**Background**
Plants that load machine tools, or feed welding and assembly lines, need parts moved between stations all day. Their floor is taken up by the line itself, so the handling has to be done from overhead. They ask for a twin-ram gantry manipulator: a frame that straddles the line and carries two vertical rams, each with its own tool. Forty machines a year are expected. It is a middle-priced product: cost matters, but an idle line costs the buyer more.

**Goals**
- Carry 20 kg on each ram, at 1.0 m/s along the line, 1.5 m/s across it and 0.8 m/s vertically, accelerating at 2 m/s².
- Straddle a line 3.2 m wide. Each tool covers 2.6 m of that width and the two together all of it, over 1.5 m along the line.
- Bring the tool face anywhere from 300 to 1,000 mm above the floor.
- Return to a taught point within 0.1 mm in a repeating cycle.
- Bear a further 250 kg at mid-span, at rest.

**Constraints**
- Floor space 5.5 m across the line by 3.2 m along it; 3.2 m under the roof, with the rams up.
- At most 2,200 kg without the control cabinet; no single lift above 600 kg.
- Concrete floor, not level. Dry hall with chips and welding dust, two shifts.
- Tool interface ISO 9409-1-80-6-M8, with air at 6 bar and a signal connection at each tool.
- Three-phase 220 V supply. Category 1 stop to IEC 60204-1.
- A power cut must leave both loads held. An axis that runs away at full speed must be caught within the machine.
- A failed motor is exchanged without taking the frame down.
- The maker is a general machine builder with machining, fabrication and painting. It can call on foundries, moulders, extruders, forges, heat treaters, printers and the usual automation suppliers.

**Design reasoning**

**1. What the brief asks of the axes**

I plan a ram at 47 kg, a carriage with its drives at 80 kg and the bridge with its trucks at 490 kg. These are estimates, to be weighed.
- One carriage with ram and payload: 80 + 47 + 20 = 147 kg.
- Everything that moves along the line: 490 + 2 × 147 = 784 kg.
- Worst load on one side beam, with both carriages at that end and the extra 250 kg at mid-span: about 620 kg, or 6.1 kN.

**2. A bridge that hangs between the side beams**

Four pedestals carry two side beams 4,500 mm apart. Between the foot pads 3,640 mm stays free for the line. The bridge could lie on top of the beams, but its centre would then be 289 mm above theirs. Hung from saddles it is 40 mm above. With the rams up the machine is 2,792 mm high; on the same pedestals the other layout would add 249 mm and leave 159 mm under the roof.

The rams hang 285 mm ahead of the bridge's centre. The guide blocks on each side beam therefore sit 160 mm behind that centre and 320 mm ahead of it, so the rams' weight falls between them. The front block bears about 3.5 kN; its rating is 38.7 kN.

**3. Tubes chosen for sag**

The bridge is a 220 × 220 × 8 tube in S355 (I = 49 × 10⁶ mm⁴) over 4,350 mm between rails. Both carriages and the extra 250 kg at mid-span make 5.34 kN. Sag is FL³/48EI = 0.9 mm and stress 13 MPa, so stiffness decides, not strength.

Side beams and pedestal shafts are 200 × 200 × 8 tube. Accelerating the bridge with both carriages at one end puts (245 + 250) kg × 2 m/s² / 2 = 495 N on each pedestal there. Taken as plain tube over its whole height, it gives 0.07 mm.

The pedestal's lower half flares out to a 590 × 640 base, set 100 mm toward the middle to keep the machine narrow. Castings would need a large pattern for 160 pieces a year; flat laser-cut panels need only a welding jig. Four hollow M24 levelling screws per pedestal take up the floor, and an M12 anchor passes through each.

**4. Rack and pinion on every axis**

A ball screw loses across the line. At 1.5 m/s a 40 mm lead needs 2,250 rpm, and a 32 mm screw 3.5 m long whips below 750, however its ends are held. A turning screw also can't drive two carriages separately; a fixed rack can.

Racks are helical, module 2.5. The 24-tooth pinion moves 200 mm a turn (radius 31.8 mm). It is 16MnCr5, hobbed and case-hardened. Its bore is then ground from the pitch circle, which takes out the quench's run-out.

| Axis | Force needed at 2 m/s² | Rated / peak |
|---|---|---|
| Bridge, two motors | 2,100 N | 2,860 / 4,300 N |
| Carriage | 450 N | 620 / 2,200 N |
| Ram, rising | 950 N | 850 / 2,200 N |

The forces needed are estimates that include friction and the motors' own inertia. The ram exceeds its rating only while it accelerates; holding takes 67 × 9.81 = 657 N.

**5. Two motors for a wide, short bridge**

The guide base is 480 mm and the span 4,350. Driven at one end, the bridge would skew, so each end has a 1.5 kW servo and a 10:1 planetary reducer, coupled electronically. They lie inside the tube. A 150 × 440 window underneath lets the 144 mm reducer flange out, so a drive is changed with the bridge in place. The price is an interrupted box section at each end; its twist is to be measured.

**6. Carriage and ram**

Each carriage runs on four size 25 guide blocks, 270 mm apart across and 135 high. A 1 kW servo stands upright over the bridge on an 8:1 right-angle reducer. This reducer's output bearings are only 18 mm apart, so at peak the front one bears 2.2 × 61.5/18 = 7.5 kN from the driving force and (0.85 × 61.5 + 0.78 × 31.8)/18 = 4.3 kN from the teeth's radial and axial forces. Together that is about 9 kN, against a rating of 43 kN.

The ram is a 110 mm square 6063 extrusion, hollow for the tool's lines. A 110 × 6 steel tube would weigh about 19 kg/m against 14, and need welded seats. Eighty rams use some 117 m a year, enough to justify a die. At full reach the tool face is 1,022 mm below the lower guides; the payload's 40 N bends the ram about 0.03 mm.

The ram's motor stands on a 10:1 worm reducer. A planetary reducer in line with its motor would stick out 365 mm in front; the worm box and cover take 120.

**7. When control or power fails**

The worm isn't trusted to lock. The ram's 6 N m spring brake holds 6 × 10/0.0318 = 1,890 N, nearly three times the load. All six motors have spring brakes. Trip discs start a speed check before each end of travel, and a photoelectric switch does so between the carriages. Past the range, with the motor no longer driving, the axis meets:
- Bridge: shock absorbers of 620 J each, for about 300 J at the heavier end, or 408 J with its motor still driving.
- Carriages: buffers of 460 J, for 185 J at an end or 370 J head-on. If both motors still push, the last 90 J go in 90/2,200 = 41 mm of the 70 mm buffer.
- Falling ram: a 540 J absorber. The ram's travel is held to 740 mm for its sake: with the 5 mm before the absorber and its stroke of 40, a fall without any friction gives 67 × 9.81 × 0.785 = 516 J. A travel of 900 mm would give 621 J, and the 38 mm behind the ram leave no room for a thicker absorber. The margin is thin: it allows a ram of 50 kg, so the ram's weight must be checked.
- Rising ram: a 130 J absorber with a stroke of 25 mm, its damping ordered for 0.8 m/s. The ram brings about 25 J; a motor that still drives at its peak adds 2,200 × 0.025 = 55 J, together 80 J. The widest buffer that fits there takes 36 J, and that push would use up the other 11 J in 5 mm.

**8. Straight seats on welded beams**

Rolled tube is neither flat nor straight enough for rails. Steel strips are welded on with 4 mm of stock. The beam is stress-relieved and straightened, then the seats and shoulders are milled. The ram's seats are milled from pads of the extrusion.

Shims ground at assembly set the backlash at trucks and ram gearboxes; the carriage's drive plate is shifted in its screw holes. Felt pinions oil the racks.

**9. Cables and hoses**

Everything but the earth lead plugs into the rear cap of one side beam. One chain takes the lines to the bridge, and each carriage has its own chain from a trough behind the bridge. A small hanging chain takes each ram's stroke. Air and signals then go down inside the ram to ports at the back of the tool flange.

**10. Making, at 40 machines a year**
- Plates, covers, brackets and troughs: S235, laser-cut and bent where needed, mostly painted. No tooling.
- Beams and shafts: sawn tube; the beams are drilled and tapped after welding.
- Carriage plates, cheeks and seats: aluminium 6061, milled, to keep moving mass low.
- Stops and clamps: sawn bar, drilled or milled. End stops, ram stops and ram dogs are reamed for dowels together with their mating piece.
- Bought: rails, racks, motors, reducers, chains, absorbers, switches, oilers.

**11. Assembly and service**
1. Anchor the pedestals and level their heads.
2. Fit rails, racks and stops to the side beams; lift the beams on.
3. Screw the saddles to their guide blocks.
4. Build the bridge with its trucks, hoist it under the saddles and shim it.
5. Fit the first carriage's plate, upper cheek and column.
6. Bring in its ram from the front and close the lower cheeks.
7. Fit its drives, set backlash, and prove the ram's brake before the hoist lets go. Repeat 5 to 7 for the second carriage.
8. Fit chains, cables and oil lines; set limits.

**12. Check against the brief**

| Target | Verdict |
|---|---|
| 20 kg a ram, speeds, 2 m/s² | Met by the forces above, on estimated masses; with both carriages at one end, that bridge motor gives 1,330 of 2,150 N |
| 3.2 m line; travel 2.6 m across, 1.5 m along | Met: 3,640 mm free; 2,900 (2,720 over the line) and 1,700 mm |
| Both tools together cover 3.2 m | Met: 3,560 mm |
| Tool face 300 to 1,000 mm | Met: 298 to 1,038 mm above the floor at the highest foot. The levelling screws only raise the machine, so where the floor lies more than 2 mm lower, the 15 mm head shims are left out on all four pedestals: 283 to 1,023 mm, enough for a floor up to 17 mm lower, but not for the screws' full 20: that needs pedestals 3 mm shorter |
| 250 kg at mid-span | Met: 13 MPa with both carriages there, 19 with the bridge's own weight, against a yield of 355 |
| Floor 5.5 × 3.2 m, height 3.2 m | Met: 4,960 × 2,840, height 2,792 mm |
| 2,200 kg; lifts to 600 kg | Estimated 1,900 and 490 kg; to be weighed |
| 0.1 mm return | To be tested in a repeating cycle, in which the other carriage stands in the same place each time. Where it doesn't, the controller must correct up to 0.24 mm of sag |
| Uneven floor | Each screw can raise its corner by about 20 mm, of which the tool's height allows 17; the buyer must say how uneven his floor is |
| Tool interface, air, signals, 220 V | Met: six M8 on an 80 mm circle, 10 bar air unions, 8-pole sockets, 220 V motors; tools centre in the 50 mm recess or on the face's 100 mm rim |
| Category 1 stop, loads held | Loads held: 1,890 N of brake against 657; stop to be tested |
| Runaway caught | The estimated energies fit once the motor stops driving (section 7), the falling ram's by only 4%: above 50 kg it must be lightened or its travel cut. Head-on under power, the buffer's force curve must show whether a stronger one is needed; then a runaway under power is to be tested |
| Motor change in place | Met; a ram is propped first, since its brake is in its motor |
| Chips and dust, two shifts | Not shown: the life of guides, gears and chains is to be calculated, their wear in dust tested |
| Middle price | Not costed; due before release |

Backlash is 0.05 mm at the teeth, plus 0.03 mm if the reducers are bought to 3 arcmin, so taught points should be approached from one side. One carriage sags the bridge by up to 0.24 mm at mid-span, and twists it. A tool's place therefore repeats only if the other carriage stands where it stood before, or if the controller corrects for it.

Two more points stay open. The carriages can't pass and must stay 520 mm apart; the buyer has to say if his stations allow it. The rails are open, protected only by wipers and sweepers; if they wear in the dust, they need bellows.

design.py (build123d, millimetres) builds the pieces and their assembly, and ends with product, the parts list, where each made piece names the folder of its shop programs. Its other words: bodies: what moves as one, the first standing still; joins: how the copies of a body hold; joints: a tree, each at 0 in the pose drawn; couples: gears, screws, belts and cables; cables: drawn only; order: each copy with the way it comes from, and how far; show: about six seconds of the product at work; carries: the load of its use; yearly: how many are made in a year; spec: the ratings, loads, sizes and flows of such a product; drives: what moves each axis; tools: tool points with their payload; tolerances: datums, sizes and fits that matter, by piece. Part 1 of 5:

FILE: design.py
"""Twin-ram truss gantry: four pedestals, two side beams, a bridge, two carriages and two rams, all driven by rack and pinion."""
import math

from build123d import *

# x runs along the side beams toward the rams, y along the bridge away from the trough beam, z up.

# ---------------------------------------------------------------- screws
CLEAR = {4: 4.5, 5: 5.5, 6: 6.6, 8: 9, 10: 11, 12: 13.5, 16: 17.5, 24: 26}  # clearance holes, ISO 273
SINK = {4: (8, 5), 5: (10, 6), 6: (11, 7), 8: (15, 9), 10: (18, 11)}  # counterbores for ISO 4762: diameter, depth
TAP_DEPTH = {4: 12, 5: 14, 6: 18, 8: 25, 10: 26}  # blind tapped holes
CAP_HEAD = {4: 7, 5: 8.5, 6: 10, 8: 13, 10: 16, 12: 18}
BUTTON_HEAD = {4: (7.6, 2.2), 5: (9.5, 2.75), 6: (10.5, 3.3), 8: (14, 4.4)}
HEX_KEY = {4: 3, 5: 4, 6: 5, 8: 6, 10: 8, 12: 10}
FLAT_HEAD_D = 17.9  # ISO 10642 M8
LEAD_IN = 0.5
DOWEL_D, DOWEL_L = 10, 40
DOWEL_M6, DOWEL_SEAT_D = DOWEL_D + 0.01, 9.97  # an m6 pin is pressed into one piece, and a push fit in the other
# Pieces that share two dowels are screwed together, reamed through both and marked as a pair; the push fit is then reamed up to size
# All screws and nuts that travel, and those of rails, racks and stops, and the studs, are set with medium threadlocker


def grid(a, b, at=(0, 0)):
    """The corners of a rectangle a by b."""
    return [(at[0] + i * a / 2, at[1] + j * b / 2) for i in (-1, 1) for j in (-1, 1)]


def row(count, pitch, middle=0):
    return [middle + (k - (count - 1) / 2) * pitch for k in range(count)]


def polar(r, angle):
    return r * math.cos(math.radians(angle)), r * math.sin(math.radians(angle))


# ---------------------------------------------------------------- pedestal: origin on the floor under the shaft, +y toward the other beam
SPAN, PEDESTAL_PITCH, PEDESTAL_H = 4500, 1660, 1325
TUBE, TUBE_WALL, TUBE_R = 200, 8, 16  # EN 10219 square tube
BASE_X, BASE_Y, BASE_T, BASE_R, BASE_Z, BASE_SHIFT = 590, 640, 20, 30, 32, 100
BASE_TOP = BASE_Z + BASE_T
BASE_VENT_D, VENT_D = 200, 60
FEET = grid(530, 580, (0, BASE_SHIFT))
FOOT_PAD_D, FOOT_PAD_T, FOOT_THREAD, FOOT_H = 80, 12, 24, 146
ANCHOR, ANCHOR_NUT_H = 12, 25  # a bonded anchor passes through each levelling screw; its 110 mm in the floor are left off
FLARE_X, FLARE_Y, FLARE_CORNER, FLARE_TOP, FLARE_TOP_CORNER, FLARE_T = 520, 554, 42, 675, 9, 8  # inside sizes
DIAPHRAGM_T = 12
HEAD_X, HEAD_Y, HEAD_T, HEAD_R = 430, 250, 20, 10
HEAD_Z = PEDESTAL_H - HEAD_T
FOOT_BAR_PITCH, STUD_PITCH, STUD_L, STUD_GRIP = 390, 200, 90, 22
HEAD_STUDS = grid(FOOT_BAR_PITCH, STUD_PITCH)
GUSSET_OUT, GUSSET_H, GUSSET_W, GUSSET_T = 70, 170, 160, 6
SHIM_X, SHIM_Y, SHIM_T, SHIM_WINDOW = 424, 234, 15, (250, 120)

# ---------------------------------------------------------------- guides (profile rails 25 and 30) and helical racks
RAIL = {25: dict(w=23, h=22, waist=16.6, pitch=60, screw=6, hole=7, head=11, sink=9, top=40, gap=5.5, block_w=48, block_l=84, steel_l=58, holes=35, deep=8),
        30: dict(w=28, h=26, waist=20.5, pitch=80, screw=8, hole=9, head=14, sink=12, top=45, gap=6, block_w=60, block_l=97.4, steel_l=70, holes=40, deep=10)}
RAIL_PLAY, OIL_UNIT_L = 0.05, 37
MODULE, HELIX, PRESSURE_ANGLE, BACKLASH = 2.5, 19.528, 20, 0.05  # 19 deg 31' 42": a turn of the pinion is 200 mm
PINION_TEETH, FELT_TEETH, FACE_W = 24, 16, 24
TOOTH_PITCH = math.pi * MODULE / math.cos(math.radians(HELIX))
CROSS_ANGLE = math.atan(math.tan(math.radians(PRESSURE_ANGLE)) / math.cos(math.radians(HELIX)))
PINION_R, FELT_R = (teeth * TOOTH_PITCH / (2 * math.pi) for teeth in (PINION_TEETH, FELT_TEETH))
RACK_PITCH, RACK_SINK_D = 60, 14
NARROW_RACK, WIDE_RACK = (27.5, 15.5), (47.5, 32.5)  # from the pitch line to the back, and to the screws
RACK_GAP = 14  # between a rack and the plate that carries its pinions
SHAFT_D, SHOULDER_D, KEY_W, KEY_L, KEY_SEAT, KEY_HUB, KEY_HUB_R = 22, 28, 6, 20, 3.5, 3, 0.5  # DIN 6885
DISC_D, DISC_T = 32, 7
FELT_AXLE_D, OIL_TUBE_D, OIL_HOLE_D = 12, 4, 4.5
GUARD_HALF, GUARD_TOP, GUARD_H, GUARD_T, GUARD_STEP, GUARD_SCREWS = 60, 25, 40, 2, (8, 4), [(x, 0) for x in row(2, 90)]
FELT_GUARD, FELT_GUARD_SCREWS = (28, 7, 24), [(x, -42) for x in row(2, 26)]  # half its width, its sides past the axis, its foot
# Rails and racks lie against shoulders. Their seats are milled: on the beams from strips that are welded on, on the rams from pads of the extrusion.
SEAT_T, SEAT_STOCK, SHOULDER_H, SHOULDER_W = 12, 4, 3, 6
# Shims are ground to suit: those of saddles and gearbox seats set a pinion's backlash, those of the lower cheeks fit them to the ram. A drive plate is set in its screws' holes.
FIT_SHIM = 2

# ---------------------------------------------------------------- ends of travel
# Each end has two trip discs. At the first the safety controller checks the speed, and stops the axis at peak force if it is too fast:
# from full speed the bridge needs 120 mm, a carriage 100 and a ram 40. The second trips 6 past the range, on a ram 4.
TRIP_PAST, SLOW_DOWN = {"Bridge": 20, "Carriage": 20, "Ram": 18}, {"Bridge": 150, "Carriage": 150, "Ram": 60}  # of the discs' centres
# Shock absorbers and buffers are met at OVERRUN, and take an unbraked axis at full speed: 300 J at the bridge's heavier end,
# 185 J of a carriage, 370 J of two head-on, 80 J of a rising ram whose motor still drives, and at most 516 J of a ram that falls through its whole range.
OVERRUN, RAM_OVERRUN = 10, 5
SHOCKS = {"Shock absorber": dict(thread=33, sunk=94, out=95, stroke=50, rod=10, button=(25, 13), nut=(41, 7), joules=620, grams=540),
          "Ram shock absorber": dict(thread=25, sunk=65, out=120, stroke=40, rod=8, button=(20, 10), nut=(32, 6), joules=540, grams=400),
          "Rise shock absorber": dict(thread=25, sunk=50, out=90, stroke=25, rod=8, button=(16, 10), nut=(32, 6), joules=130, grams=300)}  # pitch 1.5
BUFFERS = {"Buffer": (70, 70, 12, 18)}  # diameter, length, stud and its length

# ---------------------------------------------------------------- side beam: origin in its middle, +y toward the other beam
FOOT_BAR_X, FOOT_BAR_Y, FOOT_BAR_T = 175, 250, 25
BEAM_Z = PEDESTAL_H + SHIM_T + FOOT_BAR_T + TUBE / 2
BEAM_L, RING_T, RING_WINDOW = 2610, 10, 150
BEAM_END = BEAM_L / 2 + RING_T
CAP_W, CAP_R, CAP_T, SOCKET_CAP_T, CAP_SCREWS = 192, 14, 4, 6, grid(164, 164)
FOOT_BARS = [p + q for p in row(2, PEDESTAL_PITCH) for q in row(2, FOOT_BAR_PITCH)]
CLAMP_T, CLAMP_H, CLAMP_SCREW_Z = 25, 40, 27
CLAMP_SIDE_SCREWS, CLAMP_FOOT_SCREWS = row(3, 62), row(2, 70)
CLAMP_Y = TUBE / 2 + CLAMP_T / 2
CLAMP_FOOT_HOLE_D = 10  # ISO 273 coarse: the clamp bars follow the tube's width as rolled
LIFT_HOLES, LIFT_HOLE_D, PLUG_HEAD_D = [(x, 0) for x in row(2, 1850)], 36, 40
BEAM_SEAT_L, BEAM_SEAT_W, BEAM_RAIL_L, BEAM_RAIL_Y, BEAM_RACK_L = 2420, 40, 2400, 75, 2400
BRIDGE_RISE = 40  # of the bridge's centre over the beam's
BEAM_PITCH_Z = BRIDGE_RISE + PINION_R
BEAM_RACK_SEAT_Z, BEAM_RACK_SEAT_W = 82.5, 45
SEAT_RELIEF, SEAT_RELIEF_PAST = 5, 5  # beside a truck's pinions the rack's seat is milled back so deep, to so far past the pitch line
STOP_X, STOP_W, STOP_T, SHOCK_Z = 1260, 90, 45, 38
STOPS, STOP_SCREWS, STOP_DOWELS = row(2, 2 * STOP_X), grid(56, 110, (0, 15)), [(x, 0) for x in row(2, 56)]
SERVICE_X, SERVICE_COVER, SERVICE_SCREWS, COVER_T = -1206, (84, 138), grid(66, 120), 3
HAND_HOLE_D, SERVICE_HOLES = 45, [(SERVICE_X, z) for z in row(2, 56)]
TROUGH_T, TROUGH_BEND_R = 2, 2
BEAM_TROUGH_L, BEAM_TROUGH_W, BEAM_TROUGH_H = 1420, 125, 76
BEAM_TROUGH_AT = (-85, -32.5, 127)
TROUGH_HOLE_D, TROUGH_HOLE_PITCH, TROUGH_SLOT = 8, 60, (84, 30)
BRACKETS, BRACKET_W, BRACKET_T, BRACKET_REACH, BRACKET_DROP = (-1270, -240, 240, 1270), 30, 6, 128, 68
BRACKET_SCREW_Z, BRACKET_SCREWS = 71, row(2, 60, BEAM_TROUGH_AT[1])
CABLE_HOLES = [(570, -61), (515, -28), (570, 3)]  # one for each carriage's cables and one for the bridge's
TROUGH_WINDOW_X, TROUGH_WINDOW = 540, (110, 104)
EARTH_AT, EARTH_LUG_T = (-1270, 0), 2  # under the rear end
SOCKET_GRID = [(y, z) for y in row(4, 38) for z in row(3, 48)]

# ---------------------------------------------------------------- bridge: origin in the middle of its tube
BRIDGE_X, BRIDGE_Z = 10, BEAM_Z + BRIDGE_RISE
BRIDGE_RANGE = (-940, 760)
BRIDGE_TUBE, BRIDGE_L, FLANGE_T, FLANGE_STOCK, FLANGE_WINDOW = 220, 4110, 20, 5, 148
BRIDGE_END = BRIDGE_L / 2 + FLANGE_T
# The tube's end lengths hold the drives. Motor and reducer, with its pinion on, come out downward through a window.
BAY_L, BAY_WINDOW, BAY_WINDOW_R, BAY_COVER, BAY_VENT = 600, (150, 440), 20, (190, 480), (110, 6)
BAYS, BAY_SCREWS = row(2, BRIDGE_L - BAY_L), [(x, y) for x in row(2, 170) for y in row(5, 110)]
FLANGE_SCREWS, FLANGE_DOWELS = [(x, z) for x in row(2, 176) for z in row(3, 88)], [(0, z) for z in row(2, 176)]
BRIDGE_RAIL_L = 4080
BRIDGE_SEAT_L = BRIDGE_RAIL_L / 2
UPPER_SEAT, LOWER_SEAT = (65, 100), (-105, 50)  # height of the middle, width
BRIDGE_RAILS, BRIDGE_PITCH_Z = (35, -100), 132.5
BRIDGE_FACE = BRIDGE_TUBE / 2 + SEAT_T
BRIDGE_CABLE_Y, BRIDGE_CABLE_D = -1400, 40
TRUCK_T, TRUCK_REAR, TRUCK_NOSE, TRUCK_R = 25, -210, 420, 12
TRUCK_TOP = TUBE / 2 + SEAT_T + RAIL[30]["top"] - BRIDGE_RISE
TRUCK_EDGE = TRUCK_TOP - FIT_SHIM
TRUCK_OUTLINE = [(TRUCK_REAR, TRUCK_EDGE), (TRUCK_REAR, -50), (-120, -110), (115, -110), (160, -62), (305, -62), (320, 45), (TRUCK_NOSE, 68), (TRUCK_NOSE, TRUCK_EDGE)]
TRUCK_SCREWS, TRUCK_BLOCKS = (-190, -45, 45, 160, 300, 400), (-160, 320)
PILOT_D, REDUCER_SCREWS = 70, grid(70, 70)  # a pinion passes the pilot's bore
PLANET_FLANGE, PLANET_SCREWS = (144, 12), [polar(63, 90 * k) for k in range(4)]  # the bridge's reducers are screwed on from inside the tube
OILER_AT, OILER_D, OILER_T, OILER_SPIGOT_D, OILER_PCD = (250, PINION_R - FELT_R), 95, 10, 50, 70  # the felt pinion passes the spigot's bore
OILER_SCREWS = [polar(OILER_PCD / 2, 45 + 90 * k) for k in range(4)]
BRIDGE_SWITCH, TRUCK_BUFFER = (-140, -76), (200, 80)
BUFFER_BLOCK, BUFFER_BLOCK_NOSE, BUFFER_BLOCK_Z, BUFFER_BLOCK_SCREWS = (60, 74, 40), 46, -21, [(0, z) for z in row(2, 46)]  # on the truck's outer face
SHOCK_TIP = STOP_X - STOP_W / 2 - SHOCKS["Shock absorber"]["out"]
BUFFER_BLOCKS = [(math.copysign(SHOCK_TIP - OVERRUN - BUFFER_BLOCK_NOSE, end) - end - BRIDGE_X, BUFFER_BLOCK_Z) for end in BRIDGE_RANGE]
SADDLE_W, SADDLE_T, SADDLE_STOCK = 133, 22, 1.5  # on the saddle y counts outward from the truck's inner face
SADDLE_RAIL_Y = SPAN / 2 - BEAM_RAIL_Y - BRIDGE_END
SADDLE_CUP, SADDLE_MANIFOLD = (243, 34), (362, 45)
SHELF_SCREWS = (-100, 50, 200)
SWEEPER_Y, SWEEPER_W, SWEEPER_T, SWEEPER_H, SWEEPER_SCREWS = 55, 45, 20, 71, row(2, 24)
SHELF_X, SHELF_W, SHELF_H, SHELF_LIP, SHEET_T = (-140, 246), 132, 75, 33, 4  # its origin: on the saddle's edge, at the screws
POST, POST_WALL, POST_X, POST_PITCH, POST_BAR = 25, 2, -110, 90, (40, 116, 6)
ARMS, ARM_W, ARM_T, ARM_RISE, ARM_SCREW_Z = (-1765, -1045, -685, 685, 1045, 1765), 70, 6, 15, 55
ARM_SCREWS = row(2, 40)
BRIDGE_TROUGH_L, BRIDGE_TROUGH_W, BRIDGE_TROUGH_H, BRIDGE_TROUGH_X, BRIDGE_TROUGH_Z = 1370, 144, 42, -310, 130
LANES, LANE_WORDS = row(2, 70, BRIDGE_TROUGH_X), ("Rear chain", "Front chain")
TROUGH_SCREW_X = row(2, 40, BRIDGE_TROUGH_X)

# ---------------------------------------------------------------- carriage: origin on the plate's front face, behind the ram, at the bridge's centre height
CARRIAGE_Y, CARRIAGE_RANGES = (-635, 290), ((-1145, 1755), (-1410, 1490))  # the controller keeps the two 520 apart
PLATE_T, PLATE_HALF, PLATE_TOP, PLATE_BOTTOM, TONGUE_BOTTOM, CORNER_R = 30, 195, 210, -175, -287, 11
CARRIAGE_X = BRIDGE_FACE + RAIL[25]["top"] + PLATE_T
CARRIAGE_BLOCKS = [(y, z) for y in row(2, 270) for z in BRIDGE_RAILS]
RAM, RAM_RAIL_X = 110, -30
RAM_X = RACK_GAP + FACE_W + RAM / 2
RAM_BLOCKS = (149, -185)
CHEEK_Y, FRONT_X, SIDE_T = RAM / 2 + RAIL[25]["top"], 89, 20
EDGE_X, TONGUE_Y = -PLATE_T / 2, CHEEK_Y - FIT_SHIM
CARRIAGE_BUFFER = (TRUCK_BUFFER[0] - CARRIAGE_X, TRUCK_BUFFER[1])
RAM_STOP, RAM_STOP_AT, RAM_STOP_FIXED = (35, 220, 35), (-6, -140), -10  # wide, high, deep; behind the ram
RAM_STOP_SCREWS, RAM_STOP_DOWELS = [(0, z) for z in row(2, 56)], [(0, z) for z in row(2, 20)]  # the ram's dog has the same
RAM_PINION, FELT_DROP = (-110, 10), 62
RAM_PITCH_Y = RAM_PINION[0] + PINION_R
RAM_FELT = (RAM_PITCH_Y - FELT_R, RAM_PINION[1] - FELT_DROP)
SEAT_Z, SEAT_INNER, SEAT_STEP, SEAT_LIP_X, SEAT_POCKET, SEAT_PILOT_D = (-100, 120), -86, 56, -28, (-148, -79, 48), 40
SEAT_OIL_PORT, SEAT_OIL_D, SEAT_OIL_THREAD = (67, -102.5), 6.8, 12  # from below to the felt pinion's axle
SEAT_SCREWS, SIDE_SCREWS, SIDE_PLATE_X = [(-108, 106), (-135, -88)], (-55, 75), 48
WORM_OFFSET, WORM_BOX, WORM_SCREWS = 45, (-50, 105, 160, 110), grid(78, 140, (54, 0))  # box: from, to, high, deep
UPPER_CHEEK_Z, UPPER_CHEEK_SCREWS, CHEEK_WALL = (121, 190), [(y, RAM_BLOCKS[0]) for y in (-170, -130)], 23
UPPER_CHEEK_X, UPPER_CHEEK_Y = FRONT_X - 1, PLATE_HALF - 1  # it stands clear of the worm gearbox, its motor and the corner plate
LOWER_CHEEK_REAR, LOWER_CHEEK_TOP, TONGUE_SCREWS, CHEEK_MANIFOLD = -89, -114, (-273, -237, -201), (44, -245)
CHEEK_STEP, RISER_HOLE, RISER_X = PLATE_BOTTOM - CORNER_R - 1, (25, CHEEK_MANIFOLD[1]), RACK_GAP / 2  # an oil tube rises behind the rack to each upper guide block
CORNER_COVER, CORNER_COVER_SCREWS, CHEEK_COVER_Z = (24, 50), [(5, z) for z in row(2, 20)], -262
PLATE_COVERS = [((-181, -140), 0), ((155, -164), 90)]  # place and turn
COLUMN_OUTER, COLUMN_Z, COLUMN_SCREWS = 180, (-151, 220), [(120, 190), (168, 190), (135, -138), (168, -138)]
CARRIAGE_SWITCH, RAM_SWITCH, COLUMN_WINDOW, GROOVE = (145, -20), (35, 167), (30, 44), 14
COLUMN_COVERS, COLUMN_COVER, COLUMN_COVER_SCREWS = (188, -20, -119), (81, 60), [(y, 24) for y in row(2, 60)]
COLUMN_MIDDLE = (CHEEK_Y + COLUMN_OUTER) / 2
DRIVE_T = 15
DRIVE_X = BRIDGE_FACE - CARRIAGE_X - RACK_GAP  # the drive plate's front face
CORNER_Z, CORNER_ARM_Z, CORNER_FRONT, CORNER_SCREWS, CORNER_END_SCREWS = (111, 185), 145, 48, (127, 169), (155, 175)  # from the gearbox's axis
WIPER_X, WIPER_Z, WIPER_SCREWS = (-65, -30), (127, 180), [(x, 165) for x in (-58, -39)]
CARRIAGE_PINION, CARRIAGE_FELT = (-70, BRIDGE_PITCH_Z + PINION_R), (110, BRIDGE_PITCH_Z + FELT_R)
CARRIAGE_GUARDS = [CARRIAGE_PINION, (CARRIAGE_FELT[0], CARRIAGE_PINION[1])]
DRIVE_BOTTOM, DRIVE_SHOULDER, DRIVE_NECK = 117, 200, 150
BEVEL_BOX, BEVEL_AXIS, BEVEL_NECK_D, BEVEL_H = 90, 48, 80, 205
TOW_Z, TOW_X, TOW_FLANGE, TOW_WINDOW, TOW_CABLE_HOLE = 260, (-500, 2), 34, (190, 220, -335, 10), (-62, RAM_SWITCH[0], 24)
TOW_SCREWS, SPACERS, SPACER_D = [(DRIVE_X - DRIVE_T / 2, y) for y in row(3, 135)], [(EDGE_X, y) for y in row(2, 200)], 16
TOW_NECK, TOW_ARM_Y, TOW_CUPS = BEVEL_NECK_D + 6, 110, ((-215, -150), (-215, 165))
IO_BOX_AT, IO_BOX = (-40, -183), (84, 56, 60)
IO_SCREWS, IO_GLANDS, IO_GLAND_Z, IO_GLAND_L = [(x, 0) for x in row(2, 50)], row(4, 20), 13, 12
GAP_SWITCH, GAP_SWITCH_OUT = (-45, -17), 6  # in the long tow plate's flange it looks at the other carriage
DUCT_X, DUCT_Z, DUCT_LANES, CABLE_CLAMP_AT = 25, -88, {"tool": 183.5, "air": 190.5}, (-14, 166)  # the tool's lines go down between column and side plate
CHAIN_BRACKET, CHAIN_BRACKET_AT, CHAIN_BRACKET_SCREWS = (76, 40), (88, -120), [(x, -120) for x in (58, 78)]

# ---------------------------------------------------------------- ram: origin in the middle of the profile's lower end
RAM_Z, RAM_RANGE, RAM_LENGTHS, PAYLOAD, FRAME_LOAD = 1145, (-740, 0), (1420, 1500), 20, 250  # a longer range would let a falling ram overload its shock absorber
RAM_FRONT_R, RAM_REAR_R, RAM_GROOVE_AT, RAM_GROOVE = 14, 4, 33, (10, 7)
RAM_VOID, RAM_VOID_CORNER, RAM_END_SCREWS = (86, 80), 8, grid(88, 88)
RAM_RAIL_Z, DROP_STOP, DROP_STOP_X, DROP_STOP_SCREWS = 22, (32, 28, 20), -35, row(2, 12, -31)
DROP_STOP_SEAT = 12  # so much of its height lies on the profile, and the rest beside the cap
RAM_DOG = (35, 80, 32)  # wide, high, deep; on the ram's back
RAM_DOG_AT = (RAM_STOP_AT[0], BRIDGE_Z + RAM_STOP_AT[1] + RAM_STOP[1] / 2 + SHOCKS["Ram shock absorber"]["out"] + RAM_OVERRUN - RAM_RANGE[0] - RAM_Z + RAM_DOG[1] / 2)
RAM_RACK_L, RAM_RACK_Z = 1050, 720
TOP_T, ARCH_X, ARCH_R, ARCH_RISE, ARCH_DROP, ARCH_W, ARCH_H = 8, 25, 95, 30, 270, 44, 28
RAM_CAP = RAM - 1  # it goes in between the drop stops
ARCH_SCREWS, ARCH_SLOT = row(2, 42), (26, 18)
CHAIN_ARM_T, CHAIN_ARM_FOOT, CHAIN_ARM_SCREWS = 24, (12, 64), [(13, -14), (13, -30)]
COLLAR_D, COLLAR_T, COLLAR_BORE, SPIGOT_D, SPIGOT_H = 175, 45, 50, 63, 5
PAD, PAD_AT, PAD_SCREWS = (22, 48, 15), 70, row(2, 28)
TOOL_TOP_D, TOOL_END_D, TOOL_H, TOOL_BAND = 125, 100, 62, 22
TOOL_PCD, TOOL_RECESS_D, TOOL_RECESS, TOOL_DOWEL_D, TOOL_HOLLOW = 80, 50, 8, 8, 36  # ISO 9409-1-80-6-M8
TOOL_HOLES = [polar(TOOL_PCD / 2, 30 + 60 * k) for k in range(6)]
TOOL_SCREWS = [polar(TOOL_PCD / 2, a) for a in (60, 120, 240, 300)]
TOOL_FLAT_X, TOOL_PORTS = -54, [(y, -20) for y in row(2, 26)]  # air and signals leave at the back, above the tool
TOOL_SPANNER_D, TOOL_SPANNER_DEPTH, TOOL_SPANNER_ANGLES = 7, 8, row(7, 45)

# ---------------------------------------------------------------- bought drives and small units, to their catalogue sizes
MOTORS = {"Bridge": dict(frame=110, body=215, cap=30, pilot=95, pcd=130, screw=8, shaft=19, bearing=(20, 42), brake=45, socket=None),
          "Carriage": dict(frame=80, body=118, cap=24, pilot=70, pcd=90, screw=5, shaft=19, bearing=(20, 42), brake=30, socket=(0, 28)),
          "Ram": dict(frame=110, body=190, cap=30, pilot=95, pcd=130, screw=8, shaft=19, bearing=(20, 42), brake=45, socket=(20, 35))}
MOTOR_FLANGE, MOTOR_SHAFT_L, MOTOR_KEY_Z, MOTOR_PILOT_H, MOTOR_WALL, RUN_PLAY = 12, 35, 20, 3, 8, 0.05
SOCKET_D, SOCKET_L, PLUG_D, PLUG_L, PLUG_GRIP = 23, 22, 28, 60, 12  # M23 hybrid connector
HUB_SCREW, HUB_SEAT, HUB_SLIT = (16, 26), 6, 1.5  # the coupling's clamp screw
HUB_D, STEM_D, PLANET_L, WORM_NECK_D, WORM_H, ADAPTER_T = 50, 16, 145, 70, 155, 20
WORM_D, WHEEL_W, WORM_COVER_D, WORM_COVER_T, WHEEL_BEARING, WORM_BEARING = 22, 26, 126, 10, (30, 62, 17), (17, 40, 24)
OUTPUT_BEARING, SEAL = (30, 55, 17), (SHOULDER_D, 38, 7)  # bore, outside, width: taper roller bearings 32006 (C 43 kN), back to back
OUTPUT_BEARINGS = {"Bridge": (-54, -11), "Carriage": (-29, -11)}  # from the mounting face; at peak force the front one bears 6 and 9 kN
COVER_SEAL, COVER_SEAL_SUNK = (WHEEL_BEARING[0], 44, 7), 2  # closes the worm cover round the wheel's shaft
SEAL_LIP, SEAL_PRESS = 1.8, 0.3  # a free shaft seal is so much tighter than its shaft, and wider than its seat
SWITCH_L, SWITCH_GAP, CUP_D, CUP_H, CUP_STUD, ELBOW_H, OIL_WAY_D, MANIFOLD, MANIFOLD_SCREWS = 70, 2, 36, 62, 12, 12, 3, (84, 36, 12), [(x, 0) for x in row(2, 70)]
BULKHEADS, BULKHEAD_TAIL = {"Power socket": (20, 26, 24), "Signal socket": (16, 19, 16), "Air bulkhead": (16, 19, 18)}, 22  # thread (pitch 1.5), flats, height
SWITCH_OUT = {"Limit switch": SEAT_T + FACE_W + RACK_GAP - DISC_T - SWITCH_GAP, "Carriage switch": SEAT_T + RAIL[25]["top"] - DISC_T - SWITCH_GAP, "Ram switch": RACK_GAP + FACE_W - DISC_T - SWITCH_GAP}
LINK_T, LINK_PLAY = 4, 0.3  # energy chains: side plates and bars
# A chain's bend travels half as far as its towed end, and stays beyond that end's bracket to the end of the buffer's stroke.
CHAIN_END = dict(inset=20, screws=row(2, 30))  # an end bracket is twice the inset long
BEAM_CHAIN = dict(CHAIN_END, w=109, h=36, pitch=56, r=126, bend=-630, end=-90)
BRIDGE_CHAINS = (dict(CHAIN_END, w=57, h=40, pitch=70, r=130, reverse=260, towed=60, bend=1320, level=120, lift=0),  # y on the carriage; it climbs from its bracket by a reverse bend
                 dict(CHAIN_END, w=57, h=25, pitch=40, towed=140, bend=960, lift=25))  # it runs level from two spacers
HANGING_CHAIN = dict(inset=10, screws=row(2, 11), w=30, h=22, pitch=30, x=17, top=1020, fixed=-115, bend=-195)  # takes a ram's stroke; x and top on the ram, the rest on the carriage
BEAM_CHAIN_FIXED, BRIDGE_CHAIN_FIXED, BAR_PITCH, BAR_W = 420, -595, 40, 14

UP, DOWN = (Align.CENTER, Align.CENTER, Align.MIN), (Align.CENTER, Align.CENTER, Align.MAX)


# ================================================================ features that the pieces share
def spots(side, at, points):
    """Places on the face that looks toward side ("+x") at that coordinate; points hold the two other coordinates. Their z points out of the face."""
    k = "xyz".index(side[1])
    way = [float(side[0] + "1") * (i == k) for i in range(3)]
    return [Plane((*p[:k], at, *p[k:]), x_dir=(0, 1, 0) if k == 0 else (1, 0, 0), z_dir=way).location for p in points]


def drill(places, d, depth):
    with Locations(*places):
        Cylinder(d / 2, depth, align=DOWN, mode=Mode.SUBTRACT)


def tap(places, size, depth=None):
    drill(places, size, depth or TAP_DEPTH[size])


def counterbore(places, size, through, depth=None):
    drill(places, CLEAR[size], through)
    drill(places, SINK[size][0], depth or SINK[size][1])


def screw_and_dowel(t, screws, size, dowels):
    """The holes of a stop that is t thick: counterbores for its screws, and seats for its dowels."""
    counterbore(spots("+z", t, screws), size, t)
    drill(spots("+z", t, dowels), DOWEL_SEAT_D, t)


def block(x, y, z, mode=Mode.ADD):
    """A box from and to these coordinates."""
    with Locations((sum(x) / 2, sum(y) / 2, sum(z) / 2)):
        Box(abs(x[1] - x[0]), abs(y[1] - y[0]), abs(z[1] - z[0]), mode=mode)


def rod(d, start, end, mode=Mode.ADD, on=Location()):
    """A cylinder on the z axis of on."""
    with Locations(on * Pos(0, 0, (start + end) / 2)):
        Cylinder(d / 2, abs(end - start), mode=mode)


def moved(points, by):
    return [(a + by[0], b + by[1]) for a, b in points]


def outline(points, r=0, rounded=None):
    """A sketch through the points; the corners numbered in rounded (all, if None) get the radius r."""
    if sum(a[0] * b[1] - a[1] * b[0] for a, b in zip(points, points[1:] + points[:1])) < 0:
        corners = points[::-1]
    else:
        corners = points
    with BuildSketch() as sketch:
        Polygon(*corners, align=None)
        if r:
            fillet([sketch.vertices().sort_by_distance((*points[k], 0))[0] for k in (range(len(points)) if rounded is None else rounded)], r)
    return sketch.sketch


def folded(points, t, r):
    """The section of a bent sheet whose outer face runs through the points, turning left."""
    corners = [Vector(p) for p in points]
    ways = [(b - a).normalized() for a, b in zip(corners, corners[1:])]
    lefts = [Vector(-way.Y, way.X) for way in ways]
    centres = [corner + (a + b) * (r + t) / (1 + a.dot(b)) for corner, a, b in zip(corners[1:], lefts, lefts[1:])]
    with BuildSketch() as sketch:
        with BuildLine():
            for depth in (0, t):
                at, radius = corners[0] + lefts[0] * depth, r + t - depth
                for centre, a, b in zip(centres, lefts, lefts[1:]):
                    Line(at, centre - a * radius)
                    at = centre - b * radius
                    ThreePointArc(centre - a * radius, centre - (a + b).normalized() * radius, at)
                Line(at, corners[-1] + lefts[-1] * depth)
            for end in (0, -1):
                Line(corners[end], corners[end] + lefts[end] * t)
        make_face()
    return sketch.sketch


def fit_shim(along, width, screws, screw):
    """Lies from y = 0 to its width. Open slots pass its screws, so that it draws out when they are slack."""
    with BuildPart() as shim:
        block(along, (0, width), (-FIT_SHIM / 2, FIT_SHIM / 2))
        with BuildSketch():
            with Locations(*[(x, y + width / 2) for x, y in screws]):
                SlotCenterToCenter(width, CLEAR[screw], rotation=90)
        extrude(amount=FIT_SHIM, both=True, mode=Mode.SUBTRACT)
    return shim.part


def trips(end, axis):
    """Where the two discs of that end of a range lie, on the range's scale."""
    return [end + math.copysign(1, end) * past for past in (TRIP_PAST[axis], TRIP_PAST[axis] - SLOW_DOWN[axis])]


def tube_section(w, wall, r):
    with BuildSketch() as sketch:
        RectangleRounded(w, w, r)
        RectangleRounded(w - 2 * wall, w - 2 * wall, r - wall, mode=Mode.SUBTRACT)
    return sketch.sketch


def rail_holes(size, length):
    return row(int((length - 30) // RAIL[size]["pitch"]) + 1, RAIL[size]["pitch"])


def rack_holes(length):
    return row(int(length // RACK_PITCH), RACK_PITCH)


def block_holes(size, at):
    return grid(RAIL[size]["holes"], RAIL[size]["holes"], at)


def motor_holes(kind):
    return [polar(MOTORS[kind]["pcd"] / 2, 45 + 90 * k) for k in range(4)]


# ================================================================ pedestal
def octagon(x, y, corner, shift=0):
    """Anticlockwise from the lower end of the +x side."""
    a, b = x / 2, y / 2
    return moved([(a, corner - b), (a, b - corner), (a - corner, b), (corner - a, b), (-a, b - corner), (-a, corner - b), (corner - a, -b), (a - corner, -b)], (0, shift))


def flare_side(k):
    """The inner face of the flare's side k: its plane, and its corners in that plane."""
    low = [Vector(*p, BASE_TOP) for p in octagon(FLARE_X, FLARE_Y, FLARE_CORNER, BASE_SHIFT)]
    high = [Vector(*p, FLARE_TOP) for p in octagon(TUBE, TUBE, FLARE_TOP_CORNER)]
    corners = [low[k], low[(k + 1) % 8], high[(k + 1) % 8], high[k]]
    along = corners[1] - corners[0]
    plane = Plane((corners[0] + corners[1]) / 2, x_dir=along, z_dir=along.cross(corners[3] - corners[0]))
    return plane, [tuple(plane.to_local_coords(c))[:2] for c in corners]


def flare_panel(k):
    with BuildPart() as panel:
        extrude(outline(flare_side(k)[1]), FLARE_T)
    return panel.part


def make_flare_side():
    return flare_panel(0)


def make_flare_inner_corner():
    return flare_panel(1)


def make_flare_inner():
    return flare_panel(2)


def make_flare_outer():
    return flare_panel(6)


def make_flare_outer_corner():
    return flare_panel(7)


def make_base_plate():
    with BuildPart() as plate:
        with BuildSketch():
            RectangleRounded(BASE_X, BASE_Y, BASE_R)
            Circle(BASE_VENT_D / 2, mode=Mode.SUBTRACT)
        extrude(amount=BASE_T)
        drill(spots("+z", BASE_T, moved(FEET, (0, -BASE_SHIFT))), CLEAR[FOOT_THREAD], BASE_T)
    return plate.part


def make_diaphragm():
    with BuildPart() as plate:
        extrude(outline(octagon(TUBE, TUBE, FLARE_TOP_CORNER)), DIAPHRAGM_T)
        Hole(VENT_D / 2)
    return plate.part


def make_pedestal_shaft():
    with BuildPart() as shaft:
        extrude(tube_section(TUBE, TUBE_WALL, TUBE_R), HEAD_Z - FLARE_TOP)
    return shaft.part


def make_head_plate():
    with BuildPart() as plate:
        with BuildSketch():
            RectangleRounded(HEAD_X, HEAD_Y, HEAD_R)
        extrude(amount=HEAD_T)
        drill(spots("+z", HEAD_T, HEAD_STUDS), CLEAR[16], HEAD_T)
    return plate.part


def make_gusset_cheek():
    with BuildPart() as cheek:
        extrude(outline([(0, 0), (0, -GUSSET_H), (GUSSET_OUT, 0)]), GUSSET_T)
    return cheek.part


def make_gusset_plate():
    with BuildPart() as plate:
        Box(GUSSET_W, math.hypot(GUSSET_OUT, GUSSET_H), GUSSET_T, align=UP)
    return plate.part


def make_head_shim():
    with BuildPart() as shim:
        with BuildSketch():
            RectangleRounded(SHIM_X, SHIM_Y, HEAD_R)
            RectangleRounded(*SHIM_WINDOW, HEAD_R, mode=Mode.SUBTRACT)
        extrude(amount=SHIM_T)
        drill(spots("+z", SHIM_T, HEAD_STUDS), CLEAR[16], SHIM_T)
    return shim.part


# ================================================================ side beams
def make_foot_bar():
    with BuildPart() as bar:
        Box(FOOT_BAR_X, FOOT_BAR_Y, FOOT_BAR_T, align=UP)
        tap(spots("-z", 0, [(0, y) for y in row(2, STUD_PITCH)]), 16, FOOT_BAR_T)
        screws = spots("-z", 0, [(x, y) for x in CLAMP_FOOT_SCREWS for y in (-CLAMP_Y, CLAMP_Y)])
        drill(screws, CLAMP_FOOT_HOLE_D, FOOT_BAR_T)
        drill(screws, *SINK[8])
    return bar.part


def make_clamp_bar():
    with BuildPart() as bar:
        Box(FOOT_BAR_X, CLAMP_T, CLAMP_H, align=UP)
        drill(spots("+y", CLAMP_T / 2, [(x, CLAMP_SCREW_Z) for x in CLAMP_SIDE_SCREWS]), CLEAR[8], CLAMP_T)
        tap(spots("-z", 0, [(x, 0) for x in CLAMP_FOOT_SCREWS]), 8)
    return bar.part


BEAM_TRIPS = [(BRIDGE_X + BRIDGE_SWITCH[0] + x, BRIDGE_RISE + BRIDGE_SWITCH[1]) for end in BRIDGE_RANGE for x in trips(end, "Bridge")]
BEAM_DOWELS = [p for x in STOPS for p in moved(STOP_DOWELS, (x, 0))]


def side_beam(trough):
    half = TUBE / 2
    with BuildPart() as beam:
        extrude(Plane.YZ * tube_section(TUBE, TUBE_WALL, TUBE_R), BEAM_L / 2, both=True)
        for side, at in (("+y", half), ("-y", -half)):
            drill(spots(side, at, LIFT_HOLES), LIFT_HOLE_D, TUBE_WALL)
            tap(spots(side, at, [(x + dx, CLAMP_SCREW_Z - half) for x in FOOT_BARS for dx in CLAMP_SIDE_SCREWS]), 8, TUBE_WALL)
        tap(spots("+y", half, [p for x in STOPS for p in moved(STOP_SCREWS, (x, 0))]), 10, TUBE_WALL)
        drill(spots("+y", half, BEAM_DOWELS), DOWEL_D, TUBE_WALL)
        if trough:
            tap(spots("+y", half, BEAM_TRIPS), 8, TUBE_WALL)
            tap(spots("-y", -half, [(x, BRACKET_SCREW_Z) for x in BRACKETS]), 8, TUBE_WALL)
            tap(spots("-y", -half, moved(SERVICE_SCREWS, (SERVICE_X, 0))), 5, TUBE_WALL)
            tap(spots("-z", -half, [EARTH_AT]), 8, TUBE_WALL)
            drill(spots("-y", -half, SERVICE_HOLES), HAND_HOLE_D, TUBE_WALL)
            drill(spots("+z", half, CABLE_HOLES), HAND_HOLE_D, TUBE_WALL)
    return beam.part


def make_trough_beam():
    return side_beam(True)


def make_plain_beam():
    return side_beam(False)


def seat_strip(length, width, shoulders, *rows):
    """A strip with shoulders, each (from, to) across it, and rows of tapped holes, each (size, places along it, place across it)."""
    with BuildPart() as strip:
        Box(length, width, SEAT_T, align=UP)
        for across in shoulders:
            block((-length / 2, length / 2), across, (SEAT_T, SEAT_T + SHOULDER_H))
        for size, along, across in rows:
            tap(spots("+z", SEAT_T, [(x, across) for x in along]), size, SEAT_T)
    return strip.part


def make_beam_rail_seat():
    return seat_strip(BEAM_SEAT_L, BEAM_SEAT_W, [(-BEAM_SEAT_W / 2, -RAIL[30]["w"] / 2)], (8, rail_holes(30, BEAM_RAIL_L), 0))


def make_beam_rack_seat():
    half, pitch_line = BEAM_RACK_SEAT_W / 2, BEAM_RACK_SEAT_Z - BEAM_PITCH_Z
    back, screws = (pitch_line - size for size in NARROW_RACK)
    with BuildPart() as strip:
        add(seat_strip(BEAM_SEAT_L, BEAM_RACK_SEAT_W, [(-half, back)], (8, rack_holes(BEAM_RACK_L), screws)))
        block((-BEAM_SEAT_L / 2, BEAM_SEAT_L / 2), (pitch_line - SEAT_RELIEF_PAST, half), (SEAT_T - SEAT_RELIEF, SEAT_T), Mode.SUBTRACT)
    return strip.part


def make_end_ring():
    with BuildPart() as ring:
        with BuildSketch():
            RectangleRounded(TUBE, TUBE, TUBE_R)
            RectangleRounded(RING_WINDOW, RING_WINDOW, TUBE_R, mode=Mode.SUBTRACT)
        extrude(amount=RING_T)
        tap(spots("+z", RING_T, CAP_SCREWS), 6, RING_T)
    return ring.part


def cover(size, r, t, screws, screw, ports=()):
    with BuildPart() as plate:
        with BuildSketch():
            RectangleRounded(*size, r)
        extrude(amount=t)
        drill(spots("+z", t, screws), CLEAR[screw], t)
        for thread, at in ports:
            tap(spots("+z", t, [at]), thread, t)
    return plate.part


def make_end_cap():
    return cover((CAP_W, CAP_W), CAP_R, CAP_T, CAP_SCREWS, 6)


# What passes the trough beam's chain, from the outer side in: name, diameter, and the socket that it starts at
HARNESS = [("air 1", 8, "Air bulkhead"), ("carriage 1", 10, "Power socket"), ("ram 1", 10, "Power socket"), ("bus 1", 6, "Signal socket"),
           ("air 2", 8, "Air bulkhead"), ("carriage 2", 10, "Power socket"), ("ram 2", 10, "Power socket"), ("bus 2", 6, "Signal socket"),
           ("bridge 1", 10, "Power socket"), ("bridge 2", 10, "Power socket"), ("bridge switch", 5, "Signal socket")]


def make_socket_cap():
    return cover((CAP_W, CAP_W), CAP_R, SOCKET_CAP_T, CAP_SCREWS, 6, [(BULKHEADS[socket][0], at) for (_, _, socket), at in zip(HARNESS, SOCKET_GRID)])


def make_service_cover():
    return cover(SERVICE_COVER, 12, COVER_T, SERVICE_SCREWS, 5)


def make_end_stop():
    """Holds a shock absorber under the rack, between its own upper screws and dowels. Its origin lies on the beam's inner face, y up."""
    with BuildPart() as stop:
        Box(STOP_W, TUBE, STOP_T, align=UP)
        screw_and_dowel(STOP_T, STOP_SCREWS, 10, STOP_DOWELS)
        tap(spots("+x", STOP_W / 2, [(SHOCK_Z, STOP_T / 2)]), SHOCKS["Shock absorber"]["thread"], STOP_W)
    return stop.part


def make_trough_bracket():
    """Its origin lies on the beam's outer face, level with the trough's underside."""
    with BuildPart() as bracket:
        extrude(Plane.YZ * folded([(BRACKET_REACH, 0), (-BRACKET_T, 0), (-BRACKET_T, -BRACKET_DROP)], BRACKET_T, 8), BRACKET_W / 2, both=True)
        drill(spots("-y", -BRACKET_T, [(0, BRACKET_SCREW_Z - BEAM_TROUGH_AT[2])]), CLEAR[8], BRACKET_T)
        tap(spots("+z", 0, [(0, y + TUBE / 2) for y in BRACKET_SCREWS]), 5, BRACKET_T)
    return bracket.part


def trough(length, w, h, wall_pitch, screws, slots=(), windows=()):
    with BuildPart() as channel:
        extrude(Plane.YZ * folded([(-w / 2, h), (-w / 2, 0), (w / 2, 0), (w / 2, h)], TROUGH_T, TROUGH_BEND_R), length / 2, both=True)
        drill(spots("+y", w / 2, [(x, h * 0.6) for x in row(int(length // wall_pitch), wall_pitch)]), TROUGH_HOLE_D, w)
        drill(spots("+z", TROUGH_T, screws), CLEAR[5], TROUGH_T)
        if slots:
            with BuildSketch():
                with Locations(*[(x, 0) for x in slots]):
                    SlotOverall(*TROUGH_SLOT, rotation=90)
                for x in windows:
                    with Locations((x, 0)):
                        RectangleRounded(*TROUGH_WINDOW, 7)
            extrude(amount=TROUGH_T, mode=Mode.SUBTRACT)
    return channel.part


BEAM_TROUGHS = row(2, BEAM_TROUGH_L, BEAM_TROUGH_AT[0])


def beam_trough(middle, windows=()):
    """One of two sections, each on two brackets."""
    screws = [(x, y - BEAM_TROUGH_AT[1]) for x in BRACKETS for y in BRACKET_SCREWS] + [(BEAM_CHAIN_FIXED, y) for y in BEAM_CHAIN["screws"]]
    screws = [(x - middle, y) for x, y in screws if abs(x - middle) < BEAM_TROUGH_L / 2]
    taken = [(x, 25) for x, _ in screws] + [(x, 80) for x in windows]
    slots = [x for x in row(BEAM_TROUGH_L // TROUGH_HOLE_PITCH, TROUGH_HOLE_PITCH) if all(abs(x - at) > room for at, room in taken)]
    return trough(BEAM_TROUGH_L, BEAM_TROUGH_W, BEAM_TROUGH_H, TROUGH_HOLE_PITCH, screws, slots, windows)


def make_rear_beam_trough():
    return beam_trough(BEAM_TROUGHS[0])


def make_front_beam_trough():
    return beam_trough(BEAM_TROUGHS[1], [TROUGH_WINDOW_X - BEAM_TROUGHS[1]])


# ================================================================ bridge
BRIDGE_TRIPS = [[(CARRIAGE_Y[k] + CARRIAGE_SWITCH[0] + y, CARRIAGE_SWITCH[1]) for y in trips(CARRIAGE_RANGES[k][k], "Carriage")] for k in range(2)]
TROUGH_SECTIONS = row(3, BRIDGE_TROUGH_L)
ARM_TROUGH_SCREWS = list(zip(TROUGH_SCREW_X, ARM_SCREWS))
ARM_HOLES = [(y + dy, ARM_SCREW_Z) for y in ARMS for dy in ARM_SCREWS]


def make_bridge_beam():
    half, reach = BRIDGE_TUBE / 2, BRIDGE_L / 2 - BAY_L
    with BuildPart() as beam:
        extrude(Plane.XZ * tube_section(BRIDGE_TUBE, TUBE_WALL, TUBE_R), reach, both=True)
        tap(spots("-x", -half, [(y, z) for y, z in ARM_HOLES if abs(y) < reach]), 8, TUBE_WALL)
        drill(spots("-x", -half, [(BRIDGE_CABLE_Y, 0)]), BRIDGE_CABLE_D, TUBE_WALL)
    return beam.part


def motor_bay(k):
    """An end length of the bridge's tube, butt-welded on and dressed flush."""
    half = BRIDGE_TUBE / 2
    with BuildPart() as bay:
        extrude(Plane.XZ * tube_section(BRIDGE_TUBE, TUBE_WALL, TUBE_R), BAY_L / 2, both=True)
        with BuildSketch(Plane.XY.offset(-half)):
            RectangleRounded(*BAY_WINDOW, BAY_WINDOW_R)
        extrude(amount=TUBE_WALL, mode=Mode.SUBTRACT)
        tap(spots("-z", -half, BAY_SCREWS), 6, TUBE_WALL)
        tap(spots("+x", half, moved(BRIDGE_TRIPS[k], (-BAYS[k], 0))), 8, TUBE_WALL)
        tap(spots("-x", -half, [(y, z) for y, z in moved(ARM_HOLES, (-BAYS[k], 0)) if abs(y) < BAY_L / 2]), 8, TUBE_WALL)
    return bay.part


def make_near_motor_bay():
    return motor_bay(0)


def make_far_motor_bay():
    return motor_bay(1)


def make_bay_cover():
    """Closes the tube again; its slots let the motor's heat out."""
    with BuildPart() as plate:
        add(cover(BAY_COVER, 12, CAP_T, BAY_SCREWS, 6))
        with BuildSketch():
            with Locations(*[(0, y) for y in row(18, 22)]):
                SlotOverall(*BAY_VENT)
        extrude(amount=CAP_T, mode=Mode.SUBTRACT)
    return plate.part


def make_bridge_flange():
    with BuildPart() as flange:
        with BuildSketch():
            RectangleRounded(BRIDGE_TUBE, BRIDGE_TUBE, TUBE_R)
            RectangleRounded(FLANGE_WINDOW, FLANGE_WINDOW, 10, mode=Mode.SUBTRACT)
        extrude(amount=FLANGE_T)
        tap(spots("+z", FLANGE_T, FLANGE_SCREWS), 12, FLANGE_T)
        drill(spots("+z", FLANGE_T, FLANGE_DOWELS), DOWEL_SEAT_D, FLANGE_T)
    return flange.part


def make_upper_seat():
    z, w = UPPER_SEAT
    rail, (back, screws) = BRIDGE_RAILS[0] - z, (BRIDGE_PITCH_Z - size - z for size in WIDE_RACK)
    shoulders = [(-w / 2, rail - RAIL[25]["w"] / 2), (back - SHOULDER_W, back)]
    return seat_strip(BRIDGE_SEAT_L, w, shoulders, (6, rail_holes(25, BRIDGE_SEAT_L), rail), (8, rack_holes(BRIDGE_SEAT_L), screws))


def make_lower_seat():
    z, w = LOWER_SEAT
    rail = BRIDGE_RAILS[1] - z
    return seat_strip(BRIDGE_SEAT_L, w, [(-w / 2, rail - RAIL[25]["w"] / 2)], (6, rail_holes(25, BRIDGE_SEAT_L), rail))

def make_truck_plate():
    """Hangs a bridge end under its saddle. Its origin is on the pinion's axis; the two ends share it."""
    block_screws = [p for at in BUFFER_BLOCKS for p in moved(BUFFER_BLOCK_SCREWS, at)]
    with BuildPart() as plate:
        extrude(outline(TRUCK_OUTLINE, TRUCK_R, range(1, 8)), TRUCK_T)
        for points, d in (([(0, 0)], PILOT_D), ([OILER_AT], OILER_SPIGOT_D), (FLANGE_SCREWS, CLEAR[12]), (FLANGE_DOWELS + BUFFER_BLOCKS, DOWEL_D)):
            drill(spots("+z", TRUCK_T, points), d, TRUCK_T)
        for points, size in ((GUARD_SCREWS + moved(FELT_GUARD_SCREWS, OILER_AT), 5), (moved(OILER_SCREWS, OILER_AT), 6), (PLANET_SCREWS, 8), (block_screws, 10), ([TRUCK_BUFFER, BRIDGE_SWITCH], 12)):
            tap(spots("+z", TRUCK_T, points), size, TRUCK_T)
        tap(spots("+y", TRUCK_EDGE, [(x, TRUCK_T / 2) for x in TRUCK_SCREWS]), 10)
    return plate.part


def make_truck_shim():
    return fit_shim((TRUCK_REAR, TRUCK_NOSE), TRUCK_T, [(x, TRUCK_T / 2) for x in TRUCK_SCREWS], 10)


def make_truck_saddle():
    half = SADDLE_T / 2
    with BuildPart() as saddle:
        block((TRUCK_REAR, TRUCK_NOSE), (0, SADDLE_W), (-half, half))
        fillet(saddle.edges().filter_by(Axis.Z).group_by(Axis.Y)[-1], TRUCK_R)
        drill(spots("+z", half, [(x, TRUCK_T / 2) for x in TRUCK_SCREWS]), CLEAR[10], SADDLE_T)
        drill(spots("+z", half, [p for x in TRUCK_BLOCKS for p in block_holes(30, (x, SADDLE_RAIL_Y))]), CLEAR[8], SADDLE_T)
        tap(spots("+z", half, [SADDLE_CUP]), 8, SADDLE_T)
        tap(spots("+z", half, moved(MANIFOLD_SCREWS, SADDLE_MANIFOLD)), 5, SADDLE_T)
        drill(spots("+z", half, [SADDLE_MANIFOLD]), OIL_HOLE_D, SADDLE_T)
        for side, x in (("-x", TRUCK_REAR), ("+x", TRUCK_NOSE)):
            tap(spots(side, x, [(SWEEPER_Y + y, 0) for y in SWEEPER_SCREWS]), 6)
        tap(spots("+y", SADDLE_W, [(x, 0) for x in SHELF_SCREWS]), 6)
    return saddle.part


def make_rack_sweeper():
    """On each end of a saddle it pushes aside what lies on the rack."""
    with BuildPart() as bar:
        block((0, SWEEPER_T), (-SWEEPER_W / 2, SWEEPER_W / 2), (SADDLE_T / 2 - SWEEPER_H, SADDLE_T / 2))
        drill(spots("+x", SWEEPER_T, [(y, 0) for y in SWEEPER_SCREWS]), CLEAR[6], SWEEPER_T)
    return bar.part


def make_buffer_block():
    """Its nose meets a shock absorber with about 7 kN. Its origin lies on the truck's outer face, at its dowel."""
    length, high, t = BUFFER_BLOCK
    with BuildPart() as bar:
        block((BUFFER_BLOCK_NOSE - length, BUFFER_BLOCK_NOSE), (-high / 2, high / 2), (0, t))
        screw_and_dowel(t, BUFFER_BLOCK_SCREWS, 10, [(0, 0)])
    return bar.part


def make_oiler_flange():
    """Carries the felt pinion's axle and leads the oil into it."""
    with BuildPart() as flange:
        rod(OILER_D, 0, OILER_T)
        chamfer(flange.edges().sort_by(Axis.Z)[-1], 2)
        rod(OILER_SPIGOT_D - 0.05, -TRUCK_T, 0)
        chamfer(flange.edges().sort_by(Axis.Z)[0], LEAD_IN)
        tap(spots("+z", OILER_T, [(0, 0)]), 8, OILER_T + TRUCK_T)
        drill(spots("+z", OILER_T, OILER_SCREWS), CLEAR[6], OILER_T)
    return flange.part


def make_tow_shelf():
    """Reaches from the near saddle over the trough."""
    rear, front = SHELF_X
    relief = 3 * SHEET_T
    with BuildPart() as shelf:
        extrude(Plane.YZ.offset(rear) * folded([(0, -10), (0, SHELF_H), (-SHELF_W, SHELF_H)], SHEET_T, SHEET_T), front - rear - relief)
        extrude(Plane.XZ.offset(relief) * folded([(front, SHELF_H - SHELF_LIP), (front, SHELF_H), (front - 2 * relief, SHELF_H)], SHEET_T, SHEET_T), SHELF_W - relief, dir=(0, -1, 0))
        drill(spots("-y", -SHEET_T, [(x, 0) for x in SHELF_SCREWS]), CLEAR[6], SHEET_T)
    return shelf.part


BEAM_CHAIN_Y = BEAM_TROUGH_AT[1] - SPAN / 2
BEAM_CHAIN_Z = BEAM_TROUGH_AT[2] - BRIDGE_RISE + TROUGH_T + LINK_T + LINK_PLAY + BEAM_CHAIN["h"] / 2  # its lying run, on the bridge's scale
SHELF_TOP = TRUCK_TOP + SADDLE_T / 2 + SHELF_H
POST_H = round(BEAM_CHAIN_Z + 2 * BEAM_CHAIN["r"] - BEAM_CHAIN["h"] / 2 - POST_BAR[2] - SHELF_TOP)


def make_tow_post():
    with BuildPart() as post:
        extrude(tube_section(POST, POST_WALL, 2 * POST_WALL), POST_H)
        drill(spots("-x", -POST / 2, [(0, POST)]), 4, POST_WALL)  # vent for welding
    return post.part


def make_tow_bar():
    with BuildPart() as bar:
        with BuildSketch():
            RectangleRounded(*POST_BAR[:2], 3)
        extrude(amount=POST_BAR[2])
        tap(spots("+z", POST_BAR[2], [(0, y) for y in BEAM_CHAIN["screws"]]), 5, POST_BAR[2])
    return bar.part


def make_trough_arm():
    """Its origin lies on the bridge's rear face, at the centre height."""
    knee = BRIDGE_TROUGH_X + BRIDGE_TROUGH_W / 2 + BRIDGE_TUBE / 2
    tip = knee - BRIDGE_TROUGH_W
    with BuildPart() as arm:
        bend_z = BRIDGE_TROUGH_Z + knee * math.tan(math.radians(ARM_RISE))
        extrude(Plane.XZ * folded([(0, ARM_SCREW_Z - 15), (0, bend_z), (knee, BRIDGE_TROUGH_Z), (tip, BRIDGE_TROUGH_Z)], ARM_T, 8), ARM_W / 2, both=True)
        drill(spots("-x", -ARM_T, [(y, ARM_SCREW_Z) for y in ARM_SCREWS]), CLEAR[8], ARM_T)
        tap(spots("+z", BRIDGE_TROUGH_Z, moved(ARM_TROUGH_SCREWS, (BRIDGE_TUBE / 2, 0))), 5, ARM_T)
    return arm.part


def make_bridge_trough():
    """One of three like sections; each has the holes of all three."""
    screws = [(x, y + dy) for y in ARMS for x, dy in ARM_TROUGH_SCREWS] + [(x + dx, BRIDGE_CHAIN_FIXED) for x in LANES for dx in CHAIN_END["screws"]]
    holes = {(y - min(TROUGH_SECTIONS, key=lambda at: abs(y - at)), BRIDGE_TROUGH_X - x) for x, y in screws}
    return trough(BRIDGE_TROUGH_L, BRIDGE_TROUGH_W, BRIDGE_TROUGH_H, BRIDGE_TROUGH_L / 5, sorted(holes))


# ================================================================ carriage
UPPER_BLOCK_SCREWS, LOWER_BLOCK_SCREWS = (block_holes(25, (RAM_X + RAM_RAIL_X, z)) for z in RAM_BLOCKS)
CARRIAGE_BLOCK_SCREWS = [p for at in CARRIAGE_BLOCKS for p in block_holes(25, at)]
GEARBOX_SCREWS = [(RAM_PINION[0] - a, RAM_PINION[1] + b) for a, b in WORM_SCREWS]
DRIVE_SCREWS = [(way * (PLATE_HALF + SIDE_T / 2), RAM_PINION[1] + z) for way in (-1, 1) for z in CORNER_END_SCREWS]
CARRIAGE_HALF = PLATE_HALF + SIDE_T
RAM_STOP_HOLES, RAM_STOP_PINS = (moved(points, (RAM_STOP_AT[0], RAM_STOP_AT[1] + RAM_STOP_FIXED)) for points in (RAM_STOP_SCREWS, RAM_STOP_DOWELS))
ON_PLATE = [spots("+x", 0, [at])[0] * Rot(0, 0, turn) for at, turn in PLATE_COVERS]
